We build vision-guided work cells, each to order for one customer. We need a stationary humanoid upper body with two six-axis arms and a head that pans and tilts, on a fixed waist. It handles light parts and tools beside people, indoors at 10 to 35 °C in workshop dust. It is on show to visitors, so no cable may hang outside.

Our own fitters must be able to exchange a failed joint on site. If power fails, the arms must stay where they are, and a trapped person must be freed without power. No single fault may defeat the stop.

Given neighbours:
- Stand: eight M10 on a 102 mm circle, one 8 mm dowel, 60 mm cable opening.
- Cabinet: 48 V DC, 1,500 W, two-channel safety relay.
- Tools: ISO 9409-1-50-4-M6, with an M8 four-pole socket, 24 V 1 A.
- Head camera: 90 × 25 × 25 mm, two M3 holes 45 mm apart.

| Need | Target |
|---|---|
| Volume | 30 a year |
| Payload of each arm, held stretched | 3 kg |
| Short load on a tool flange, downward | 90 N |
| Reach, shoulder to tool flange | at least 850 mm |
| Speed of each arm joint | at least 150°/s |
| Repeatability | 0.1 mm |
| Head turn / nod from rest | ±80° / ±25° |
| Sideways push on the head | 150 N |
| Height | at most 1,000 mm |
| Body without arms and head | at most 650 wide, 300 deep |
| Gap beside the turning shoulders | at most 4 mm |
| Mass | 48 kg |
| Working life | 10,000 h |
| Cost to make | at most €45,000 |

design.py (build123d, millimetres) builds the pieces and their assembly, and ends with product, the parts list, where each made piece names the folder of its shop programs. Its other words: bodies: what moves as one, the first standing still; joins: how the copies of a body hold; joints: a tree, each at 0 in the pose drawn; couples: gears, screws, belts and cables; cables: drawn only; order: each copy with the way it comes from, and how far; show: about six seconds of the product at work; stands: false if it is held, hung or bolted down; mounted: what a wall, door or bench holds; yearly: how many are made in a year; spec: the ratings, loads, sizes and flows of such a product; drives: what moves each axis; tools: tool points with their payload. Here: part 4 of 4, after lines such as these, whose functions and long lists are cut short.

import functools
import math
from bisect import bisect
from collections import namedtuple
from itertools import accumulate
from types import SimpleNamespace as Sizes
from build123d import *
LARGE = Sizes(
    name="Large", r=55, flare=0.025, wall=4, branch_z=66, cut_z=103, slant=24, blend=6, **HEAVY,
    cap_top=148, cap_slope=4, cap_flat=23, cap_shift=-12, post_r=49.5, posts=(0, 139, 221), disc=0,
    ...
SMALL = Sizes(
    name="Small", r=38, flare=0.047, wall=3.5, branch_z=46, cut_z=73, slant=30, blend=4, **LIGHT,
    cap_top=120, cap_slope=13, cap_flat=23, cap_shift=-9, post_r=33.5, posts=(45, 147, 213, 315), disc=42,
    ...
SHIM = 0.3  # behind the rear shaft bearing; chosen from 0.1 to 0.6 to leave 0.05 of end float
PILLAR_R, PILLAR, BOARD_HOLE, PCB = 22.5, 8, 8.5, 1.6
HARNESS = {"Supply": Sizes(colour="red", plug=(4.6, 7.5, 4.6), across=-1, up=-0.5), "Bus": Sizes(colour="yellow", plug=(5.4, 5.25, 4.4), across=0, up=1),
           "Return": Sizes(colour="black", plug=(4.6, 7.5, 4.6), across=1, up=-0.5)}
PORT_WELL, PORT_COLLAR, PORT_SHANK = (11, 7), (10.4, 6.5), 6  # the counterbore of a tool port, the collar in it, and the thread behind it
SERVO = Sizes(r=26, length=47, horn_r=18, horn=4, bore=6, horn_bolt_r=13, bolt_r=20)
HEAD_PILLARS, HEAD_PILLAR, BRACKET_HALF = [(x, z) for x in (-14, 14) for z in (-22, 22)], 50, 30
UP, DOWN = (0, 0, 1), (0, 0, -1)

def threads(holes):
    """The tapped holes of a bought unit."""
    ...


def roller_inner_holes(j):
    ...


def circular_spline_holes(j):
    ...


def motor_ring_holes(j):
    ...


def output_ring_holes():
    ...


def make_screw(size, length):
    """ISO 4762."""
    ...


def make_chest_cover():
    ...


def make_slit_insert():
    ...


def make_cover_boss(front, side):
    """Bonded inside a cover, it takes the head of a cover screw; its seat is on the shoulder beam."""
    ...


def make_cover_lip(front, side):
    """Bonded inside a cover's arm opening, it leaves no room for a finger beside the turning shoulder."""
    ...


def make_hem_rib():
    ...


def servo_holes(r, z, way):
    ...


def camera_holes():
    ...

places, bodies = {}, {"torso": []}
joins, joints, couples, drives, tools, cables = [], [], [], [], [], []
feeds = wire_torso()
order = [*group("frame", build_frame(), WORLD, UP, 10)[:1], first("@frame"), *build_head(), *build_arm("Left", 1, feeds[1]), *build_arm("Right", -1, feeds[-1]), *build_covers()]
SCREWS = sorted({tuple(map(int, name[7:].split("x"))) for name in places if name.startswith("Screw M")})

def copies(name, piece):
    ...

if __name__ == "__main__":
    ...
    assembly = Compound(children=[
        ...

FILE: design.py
        *copies("Back lip left", make_cover_lip(False, 1)),  # Back lip left
        *copies("Back lip right", make_cover_lip(False, -1)),  # Back lip right
        *copies("Hem rib", make_hem_rib()),  # Hem rib
        *copies("Chest cover", make_chest_cover()),  # Chest cover
        *copies("Chest boss left", make_cover_boss(True, 1)),  # Chest boss left
        *copies("Chest boss right", make_cover_boss(True, -1)),  # Chest boss right
        *copies("Chest lip left", make_cover_lip(True, 1)),  # Chest lip left
        *copies("Chest lip right", make_cover_lip(True, -1)),  # Chest lip right
        *copies("Slit insert", make_slit_insert()),  # Slit insert
        *copies("Screw M2x6", make_screw(2, 6)),  # Screw M2x6
        *copies("Screw M2x8", make_screw(2, 8)),  # Screw M2x8
        *copies("Screw M3x6", make_screw(3, 6)),  # Screw M3x6
        *copies("Screw M3x8", make_screw(3, 8)),  # Screw M3x8
        *copies("Screw M3x10", make_screw(3, 10)),  # Screw M3x10
        *copies("Screw M3x12", make_screw(3, 12)),  # Screw M3x12
        *copies("Screw M3x14", make_screw(3, 14)),  # Screw M3x14
        *copies("Screw M3x30", make_screw(3, 30)),  # Screw M3x30
        *copies("Screw M3x35", make_screw(3, 35)),  # Screw M3x35
        *copies("Screw M3x40", make_screw(3, 40)),  # Screw M3x40
        *copies("Screw M3x55", make_screw(3, 55)),  # Screw M3x55
        *copies("Screw M4x6", make_screw(4, 6)),  # Screw M4x6
        *copies("Screw M4x8", make_screw(4, 8)),  # Screw M4x8
        *copies("Screw M4x10", make_screw(4, 10)),  # Screw M4x10
        *copies("Screw M4x12", make_screw(4, 12)),  # Screw M4x12
        *copies("Screw M4x14", make_screw(4, 14)),  # Screw M4x14
        *copies("Screw M5x14", make_screw(5, 14)),  # Screw M5x14
        *copies("Screw M6x20", make_screw(6, 20)),  # Screw M6x20
        *copies("Screw M8x25", make_screw(8, 25)),  # Screw M8x25
    ])


# ================================================================ the product
def made(name, material, finish, folder=None):
    return {name: {"folder": folder or name.lower().replace(" ", "_"), "material": material, "finish": finish}}


def bought(name, what, material, finish, grams, tapped_holes=()):
    return {name: {"bought": what, "material": material, "finish": finish, "grams": grams, **({"threads": list(tapped_holes)} if tapped_holes else {})}}


def stud(d, pitch, z0, z1, male=True):
    return {"male": male, "d": d, "pitch": pitch, "from": [0, 0, z0], "to": [0, 0, z1]}


WHITE, GREY, ALUMINIUM, CASTING = "#f2f2f2 paint", "#4b4b4d paint", "aluminium 6061-T6", "aluminium A356"


def joint_pieces(j, grams):
    n, weight = j.name, iter(grams)
    gear = f"strain wave reducer {j.gear}, {j.ratio}:1, hollow long-cup type with sealed crossed roller output bearing and lip seal {j.seal[0]} x {j.seal[1]} x {j.seal[2]}"
    motor, brake = f"frameless servo motor {j.volts_watts}", f"spring-applied brake 48 V {j.brake}, with a mechanical release screw"
    bearing = {"bought": "BEARING " + {25: "6805", 17: "6803"}[j.bearing[0]]}
    return {
        **made(f"{n} motor casing", ALUMINIUM, "aluminium"), **made(f"{n} end plate", ALUMINIUM, "aluminium"), **made(f"{n} encoder carrier", ALUMINIUM, "aluminium"),
        **made(f"{n} output flange", "aluminium 7075-T6", "aluminium"), **made(f"{n} motor shaft", "alloy steel 42CrMo4", "steel"), **made(f"{n} cable tube", ALUMINIUM, "aluminium"),
        **made(f"{n} cap", "resin", GREY), **made(f"{n} cap gasket", "foam", "#4b4b4d rubber"),
        **bought(f"{n} shim", f"shim ring {j.bearing[1] - 3} x {j.bearing[1]} x {SHIM}", "steel", "steel", 0.3),
        **bought(f"{n} roller outer ring", gear, "steel", "blackened steel", next(weight)),
        **bought(f"{n} roller inner ring", gear, "steel", "steel", next(weight), threads(roller_inner_holes(j))),
        **bought(f"{n} circular spline", gear, "steel", "steel", next(weight), threads(circular_spline_holes(j))),
        **bought(f"{n} flexspline", gear, "steel", "steel", next(weight)), **bought(f"{n} wave generator", gear, "steel", "steel", next(weight)),
        **bought(f"{n} shaft seal", gear, "rubber NBR", "black rubber", next(weight)),
        **bought(f"{n} stator", motor, "steel", "copper", next(weight)), **bought(f"{n} rotor", motor, "steel", "steel", next(weight)),
        **bought(f"{n} brake", brake, "steel", "blackened steel", next(weight)), **bought(f"{n} brake disc", brake, "steel", "steel", next(weight)),
        **bought(f"{n} brake release", brake, "steel", "red paint", 0.8),
        **bought(f"{n} motor encoder ring", f"two-track magnetic encoder ring on a set-screw hub, absolute, bore {j.seal[0]}", "aluminium", "black paint", next(weight), threads(motor_ring_holes(j))),
        f"{n} O-ring": {"bought": "ORING {:g}x{:g}".format(*j.oring)}, f"{n} shaft bearing inner ring": bearing, f"{n} shaft bearing outer ring": bearing}


SERVO_NAME = "hollow-shaft servo actuator 48 V 30 W with gearing, encoder and CAN driver, 3 N m"
pieces = {
    **made("Arm housing", CASTING, WHITE), **made("Forearm housing", CASTING, WHITE), **made("Wrist housing", CASTING, WHITE), **made("Elbow", CASTING, WHITE),
    **made("Upper arm tube", ALUMINIUM, WHITE), **made("Forearm tube", ALUMINIUM, WHITE), **made("Arm base", ALUMINIUM, "aluminium"), **made("Tool flange", ALUMINIUM, "#8d8e90 aluminium"),
    **made("Large band", "rubber EPDM", "black rubber"), **made("Upper arm ring", "rubber EPDM", "#3c3c3e rubber", "large_band"),
    **made("Small band", "rubber EPDM", "black rubber"), **made("Forearm ring", "rubber EPDM", "#3c3c3e rubber"), **made("Cap disc", "acrylic", "#0f6fc0 plastic"),
    **joint_pieces(LARGE, (470, 270, 320, 60, 130, 2.5, 400, 140, 210, 35, 7)), **joint_pieces(SMALL, (150, 75, 100, 15, 35, 1.3, 68, 20, 85, 12, 9)),
    **made("Heat bridge", ALUMINIUM, "aluminium"), **bought("Gap pad", "self-adhesive thermal gap pad 18 x 9 x 3, 6 W/m K", "silicone", "#8fa3b8 rubber", 1.5),
    **made("Drive board", "FR4", "green plastic"), **made("Wrist drive board", "FR4", "green plastic"), **made("Tool board", "FR4", "green plastic"),
    "Tube bearing inner ring": {"bought": "BEARING 6801"}, "Tube bearing outer ring": {"bought": "BEARING 6801"},
    **bought("Output encoder ring", "two-track magnetic encoder ring on a set-screw hub, absolute, bore 12", "aluminium", "black paint", 6, threads(output_ring_holes())),
    **bought("Output read head", "absolute magnetic read head 3.3 V, 19 bit, with a turn counter that is kept without power", "FR4", "green plastic", 1),
    **bought("Encoder read head", "absolute magnetic read head 3.3 V, 16 bit, single turn, SPI", "PBT-GF30", "black plastic", 2),
    **bought("Grommet", "tube end grommet 12 mm", "rubber", "black rubber", 0.4), **bought("Lead bush", "slide-in cable bush 8 x 8.5 for three wires", "rubber", "black rubber", 0.4),
    **bought("Spine bush", "push-in cable bush for a 36 mm hole", "rubber", "black rubber", 2.5), **bought("Neck bush", "push-in cable bush for a 16 mm hole, wall 8", "rubber", "black rubber", 1.4),
    **bought("Head bush", "push-in cable bush for a 16 mm hole, wall 6", "rubber", "black rubber", 1.2), **bought("Cable grip", "split strain relief plug for a 28 mm hole", "rubber", "black rubber", 8),
    **bought("Sealing washer", "nylon sealing washer 3.1 x 5.5 x 0.5", "PA6", "black plastic", 0.01), **bought("Earth lug", "toothed ring terminal M4 for 4 mm2", "copper", "zinc steel", 2),
    # Each lead of the harness is made and tested with both its plugs on, and is drawn through the tube before its coupling is closed
    **{k: v for kind in ("Supply", "Return") for k, v in {
        **bought(f"{kind} socket", f"keyed single-pole board socket with two solder legs, {HARNESS[kind].colour}, 48 V 40 A, 60 A peak", "PA6", f"{HARNESS[kind].colour} plastic", 0.6),
        **bought(f"{kind} plug", f"keyed, latching right-angle crimp plug 4.6 x 4.6, {HARNESS[kind].colour}, 48 V 40 A, 60 A peak", "PA6", f"{HARNESS[kind].colour} plastic", 0.6)}.items()},
    **bought("Bus socket", "side-entry board socket, 2 x 3 poles, 1.5 pitch, its legs spread to 2.2, 3 A", "PA6", "yellow plastic", 0.25),
    **bought("Bus plug", "keyed, latching crimp plug 5.4 x 4.4, 2 x 3 poles, 1.5 pitch, 3 A", "PA6", "yellow plastic", 0.15),
    **bought("Harness clip", "nylon P-clip for a 6 mm bundle, M3", "PA6", "white plastic", 0.3), **bought("Cable tie", "cable tie 2.5 x 100, heat-stabilised", "PA6", "black plastic", 0.15),
    **made("Tie bracket", "aluminium 5052-H32", "aluminium"), **bought("Tool grip", "split strain relief cap for a 12 mm tube, two leads", "rubber", "black rubber", 0.6),
    **bought("Tool gap pad", "self-adhesive thermal gap pad 18 x 9 x 3.5, 6 W/m K", "silicone", "#8fa3b8 rubber", 1.8),
    **bought("Motor plug", "keyed, latching side-entry plug and socket, 3 poles, 15 A, 30 A peak", "PA6", "yellow plastic", 3),
    **bought("Wrist motor plug", "keyed, latching side-entry plug and socket, 3 poles, 5 A, 10 A peak", "PA6", "yellow plastic", 0.6),
    **bought("Encoder plug", "keyed plug and socket, 6 poles, 1.25 pitch", "PA6", "white plastic", 0.4), **bought("Brake plug", "keyed side-entry plug and socket, 2 poles, 2 A", "PA6", "white plastic", 0.2),
    **bought("Tool plug", "keyed plug and socket, 4 poles, 2 pitch, 3 A", "PA6", "white plastic", 0.4), **bought("Spacer", "nylon spacer 2.2 x 4 x 3", "PA6", "white plastic", 0.1),
    **bought("Tool socket", "M8 panel socket, 4 poles, 24 V 1 A", "brass", "black plastic", 3.5, [stud(8, 1, 0, -PORT_SHANK), stud(8, 1, PORT_COLLAR[1], 1, False)]),
    **bought("Guide button", "M8 panel push button 24 V", "brass", "black plastic", 4, [stud(8, 1, 0, -PORT_SHANK)]),
    **bought("Pillar M3x8", "hexagon pillar M3 x 8, male-female", "brass", "brass", 1.6, [stud(3, 0.5, 0, -5), stud(3, 0.5, PILLAR, 1.5, False)]),
    **bought("Pillar M3x50", "hexagon pillar M3 x 50, male-female", "steel", "zinc steel", 10, [stud(3, 0.5, 0, -5), stud(3, 0.5, HEAD_PILLAR, HEAD_PILLAR - 6.5, False)]),
    "Dowel 3x8": {"bought": "ISO2338 3x8"}, "Dowel 5x12": {"bought": "ISO2338 5x12"}, "Tapping screw": {"bought": "TAPPING 2.9x9.5"},
    "Set screw M2x3": {"bought": "ISO4026 M2x3"}, "Set screw M2x4": {"bought": "ISO4026 M2x4"},
    **{f"Screw M{size}x{length}": {"bought": f"ISO4762 M{size}x{length}"} for size, length in SCREWS},
    **made("Foot", ALUMINIUM, "aluminium"), **made("Column", ALUMINIUM, "aluminium"), **made("Deck", "aluminium 5052-H32", "aluminium"), **made("Spine", "aluminium 6063-T6", "aluminium"),
    **made("Shoulder beam", ALUMINIUM, "aluminium"), **made("Arm mount", ALUMINIUM, "aluminium"), **made("Neck plate", ALUMINIUM, "aluminium"),
    **made("Power tray", "aluminium 5052-H32", "aluminium"), **made("Computer tray", "aluminium 5052-H32", "aluminium"),
    **bought("Computer", "box computer 24 V 40 W with three CAN ports, USB 3 and Ethernet", "aluminium", "black paint", 650),
    **bought("Converter", "DC converter 48 V to 24 V 100 W with input fuse", "aluminium", "aluminium", 140), **bought("Contactor", "DC contactor 48 V 80 A, coil 24 V with suppressor, with a 3 A auxiliary contact and a mirror contact", "PA6", "black plastic", 170),
    **bought("Fuse holder", "two-way fuse holder with slow fuses 58 V 35 A and 2 A", "PA6", "black plastic", 50), **bought("Brake chopper", "brake chopper 54 V with resistor 100 W", "aluminium", "aluminium", 110),
    **bought("Terminal block", "distribution block, two poles, 80 A, with a 5 A fused outlet, and signal terminals with a 3 A fuse", "PA6", "grey plastic", 70), **bought("Fan", "fan 40 x 10, 24 V 1.5 W", "PBT-GF30", "black plastic", 16),
    **bought("Soft starter", "DC soft starter 48 V 80 A: 10 ohm precharge with a two-way bypass, and 22 ohm discharge", "aluminium", "aluminium", 130),
    **bought("Link capacitor", "electrolytic capacitor 4700 uF 100 V, 15 A ripple, in a screw-on holder", "aluminium", "blue plastic", 110),
    **bought("Power inlet", "push-pull panel connector M20, 48 V 60 A, two poles and earth", "brass", "chrome", 45, [stud(20, 1.5, 0, 10)]),
    **bought("Signal inlet", "push-pull panel connector M12, 12 poles: two stop channels, contactor feedback and Ethernet", "brass", "chrome", 14, [stud(12, 1.5, 0, 10)]),
    **made("Chest cover", "ABS", WHITE), **made("Back cover", "ABS", WHITE), **made("Waist cover", "ABS", "#e4e4e4 paint"), **made("Hem rib", "ABS", "white plastic"), **made("Slit insert", "resin", "#2c2c2e paint"),
    **{k: v for cover in ("Chest", "Back") for hand in ("left", "right") for k, v in made(f"{cover} boss {hand}", "resin", "#b8a060 plastic").items()},
    **{k: v for cover in ("Chest", "Back") for hand in ("left", "right") for k, v in made(f"{cover} lip {hand}", "resin", "white plastic").items()},
    **bought("Neck servo", SERVO_NAME, "aluminium", "black paint", 270, threads(servo_holes(SERVO.bolt_r, 0, UP))),
    **bought("Neck servo output", SERVO_NAME, "steel", "steel", 50, threads(servo_holes(SERVO.horn_bolt_r, SERVO.length + SERVO.horn, DOWN))),
    **made("Neck yoke", "aluminium 5052-H32", "aluminium"), **made("Head bracket", "aluminium 5052-H32", "aluminium"), **made("Camera plate", "aluminium 5052-H32", "aluminium"),
    **made("Neck boot", "rubber EPDM", "black rubber"), **bought("Boot clamp", "band clamp 140 x 6", "stainless steel", "steel", 14),
    **made("Chin collar", "resin", "black paint"), **made("Nape collar", "resin", "black paint"),
    **made("Head front", "ABS", WHITE), **made("Head back", "ABS", WHITE), **made("Face plate", "ABS", "#414248 paint"), **made("Camera window", "acrylic", "black plastic"),
    **bought("Depth camera", "stereo depth camera 90 x 25 x 25, USB 3, 5 V 3.5 W", "aluminium", "black paint", 72, threads(camera_holes()))}

product = {
    "name": "Dual-arm humanoid torso robot",

    "yearly": 30,
    "pieces": pieces,
    "bodies": bodies,
    "joins": joins,
    "joints": joints,
    "couples": couples,
    "drives": drives,
    "tools": tools,
    # Drive supply, 48 V (31 A for the whole robot, the cabinet's 1500 W, to which the controller holds it) from the cabinet, which has the main breaker: power inlet, both contactors in series,
    #   soft starter, terminal block with the link capacitor and the brake chopper. From the block, a 35 A fuse for each arm, then red and black 3.3 mm2 from drive board to drive board, J1 to J6;
    #   from its 5 A outlet, the pan servo, which hands supply and data on to the tilt servo.
    # Precharge: the contactors close onto the soft starter's 10 ohm, 4.8 A at most. It fills the link in 0.25 s without overshoot and is then bypassed; no drive starts before that.
    #   It lies behind both contactors, so it bridges neither, and it empties the link after a stop.
    # Standby supply, 48 V 0.8 A an arm, taken ahead of the contactors through a 2 A fuse (violet): the boards' logic, the encoders and the tool board, but no brake coil.
    #   It stays on through a stop, so every joint keeps its count of turns; with all power off the brakes hold, and the read heads store it.
    # 24 V 4 A from the converter, which hangs on the inlet ahead of the contactors: computer, and through it the fan and the camera (USB, 5 V).
    # Earth: a green wire from the inlet to its own screw on the power tray, and from there through the bolted frame.
    # Stop: the cabinet's two-channel safety relay feeds the two contactor coils through the signal inlet (orange). Either contactor cuts the drive supply, and each closes all brakes by a way of its own (white).
    #   The first one's auxiliary contact breaks the coil line, 48 V 0.6 A an arm, the only plus of the brake coils. The second one's breaks the enable line, without which each drive board
    #   opens the coil's minus and cuts its gate supply in hardware. No single short, welded contact or failed transistor keeps a brake lifted, whatever a sinking arm feeds back.
    # Monitoring: both mirror contacts, in series, go back to the safety relay (pink), which won't reset over a welded contactor. Each board reads the enable line, and the coil line at the coil's minus.
    #   Both must be dead in a stop; at a start the first contactor closes 50 ms ahead, when the coil line alone must read high. A line that is shorted to standby or to the other bars the start.
    # Freeing a person, or moving a dead arm: support the link, take off that joint's cap and turn the brake's red release screw. No power is needed, and no circuit bypasses the stop.
    # Along each arm a yellow cable of five loose cores in an open braid carries standby supply, the CAN pair, coil line and enable from the terminal block. Yellow also: CAN and both stop lines
    #   between block and computer, and CAN to the neck. Blue: Ethernet to the signal inlet.
    # The harness is of fine rope-lay strands. Each lead is held at both ends, by the clip and by the next joint's tie (or by the grip at base and tool), so no twist reaches a plug.
    # In each joint the drive board feeds the motor (three phase wires: 10 A, 25 A peak; at the wrist 3 A, 8 A peak), the brake (red) and the two read heads (grey).
    # Both encoders are absolute, so the rotor's angle is known, and the motor carries the load, before a brake lifts.
    # The tool board, behind a 1 A fuse of its own, gives 24 V 1 A, an input and an output to the M8 socket, and reads the guide button.
    "cables": cables,
    "order": order,
    "show": [
        {"move": {"Neck pan": 25, "Neck tilt": 12, "Left J1": -20, "Left J2": 12, "Left J3": -20, "Left J4": 25, "Left J5": 40, "Right J1": 18, "Right J2": -12, "Right J3": 20, "Right J4": -25, "Right J5": -35}, "seconds": 1.5},
        {"move": {"Neck pan": -25, "Left J2": 22, "Left J3": -12, "Left J6": 150, "Right J2": 6, "Right J3": 10, "Right J6": -150}, "seconds": 1.5, "steady": True},
        {"move": {"Neck pan": 0, "Neck tilt": -15, "Left J1": 35, "Left J2": -25, "Left J3": -35, "Left J6": -150, "Right J1": -35, "Right J2": 25, "Right J3": 35, "Right J6": 150}, "seconds": 2},
        {"move": {drive["joint"]: 0 for drive in drives}, "seconds": 1.5}],
    # The ranges are those of each axis alone; the controller keeps the arms off the torso and off each other.
    "stands": False,  # the foot is bolted to a stand with eight M10 screws
    "mounted": ["Foot-1"],
    "spec": {"grams": 48000, "volts": 48, "watts": 1500, "mates": [["Tool flange-1", "PCD 50"], ["Tool flange-2", "PCD 50"]],
             "loads": [{"on": "Tool flange-1", "newtons": 90, "way": [0, 0, -1]}, {"on": "Head front-1", "newtons": 150, "way": [1, 0, 0]}]},  # the payload at 3 g; a hand's push
}
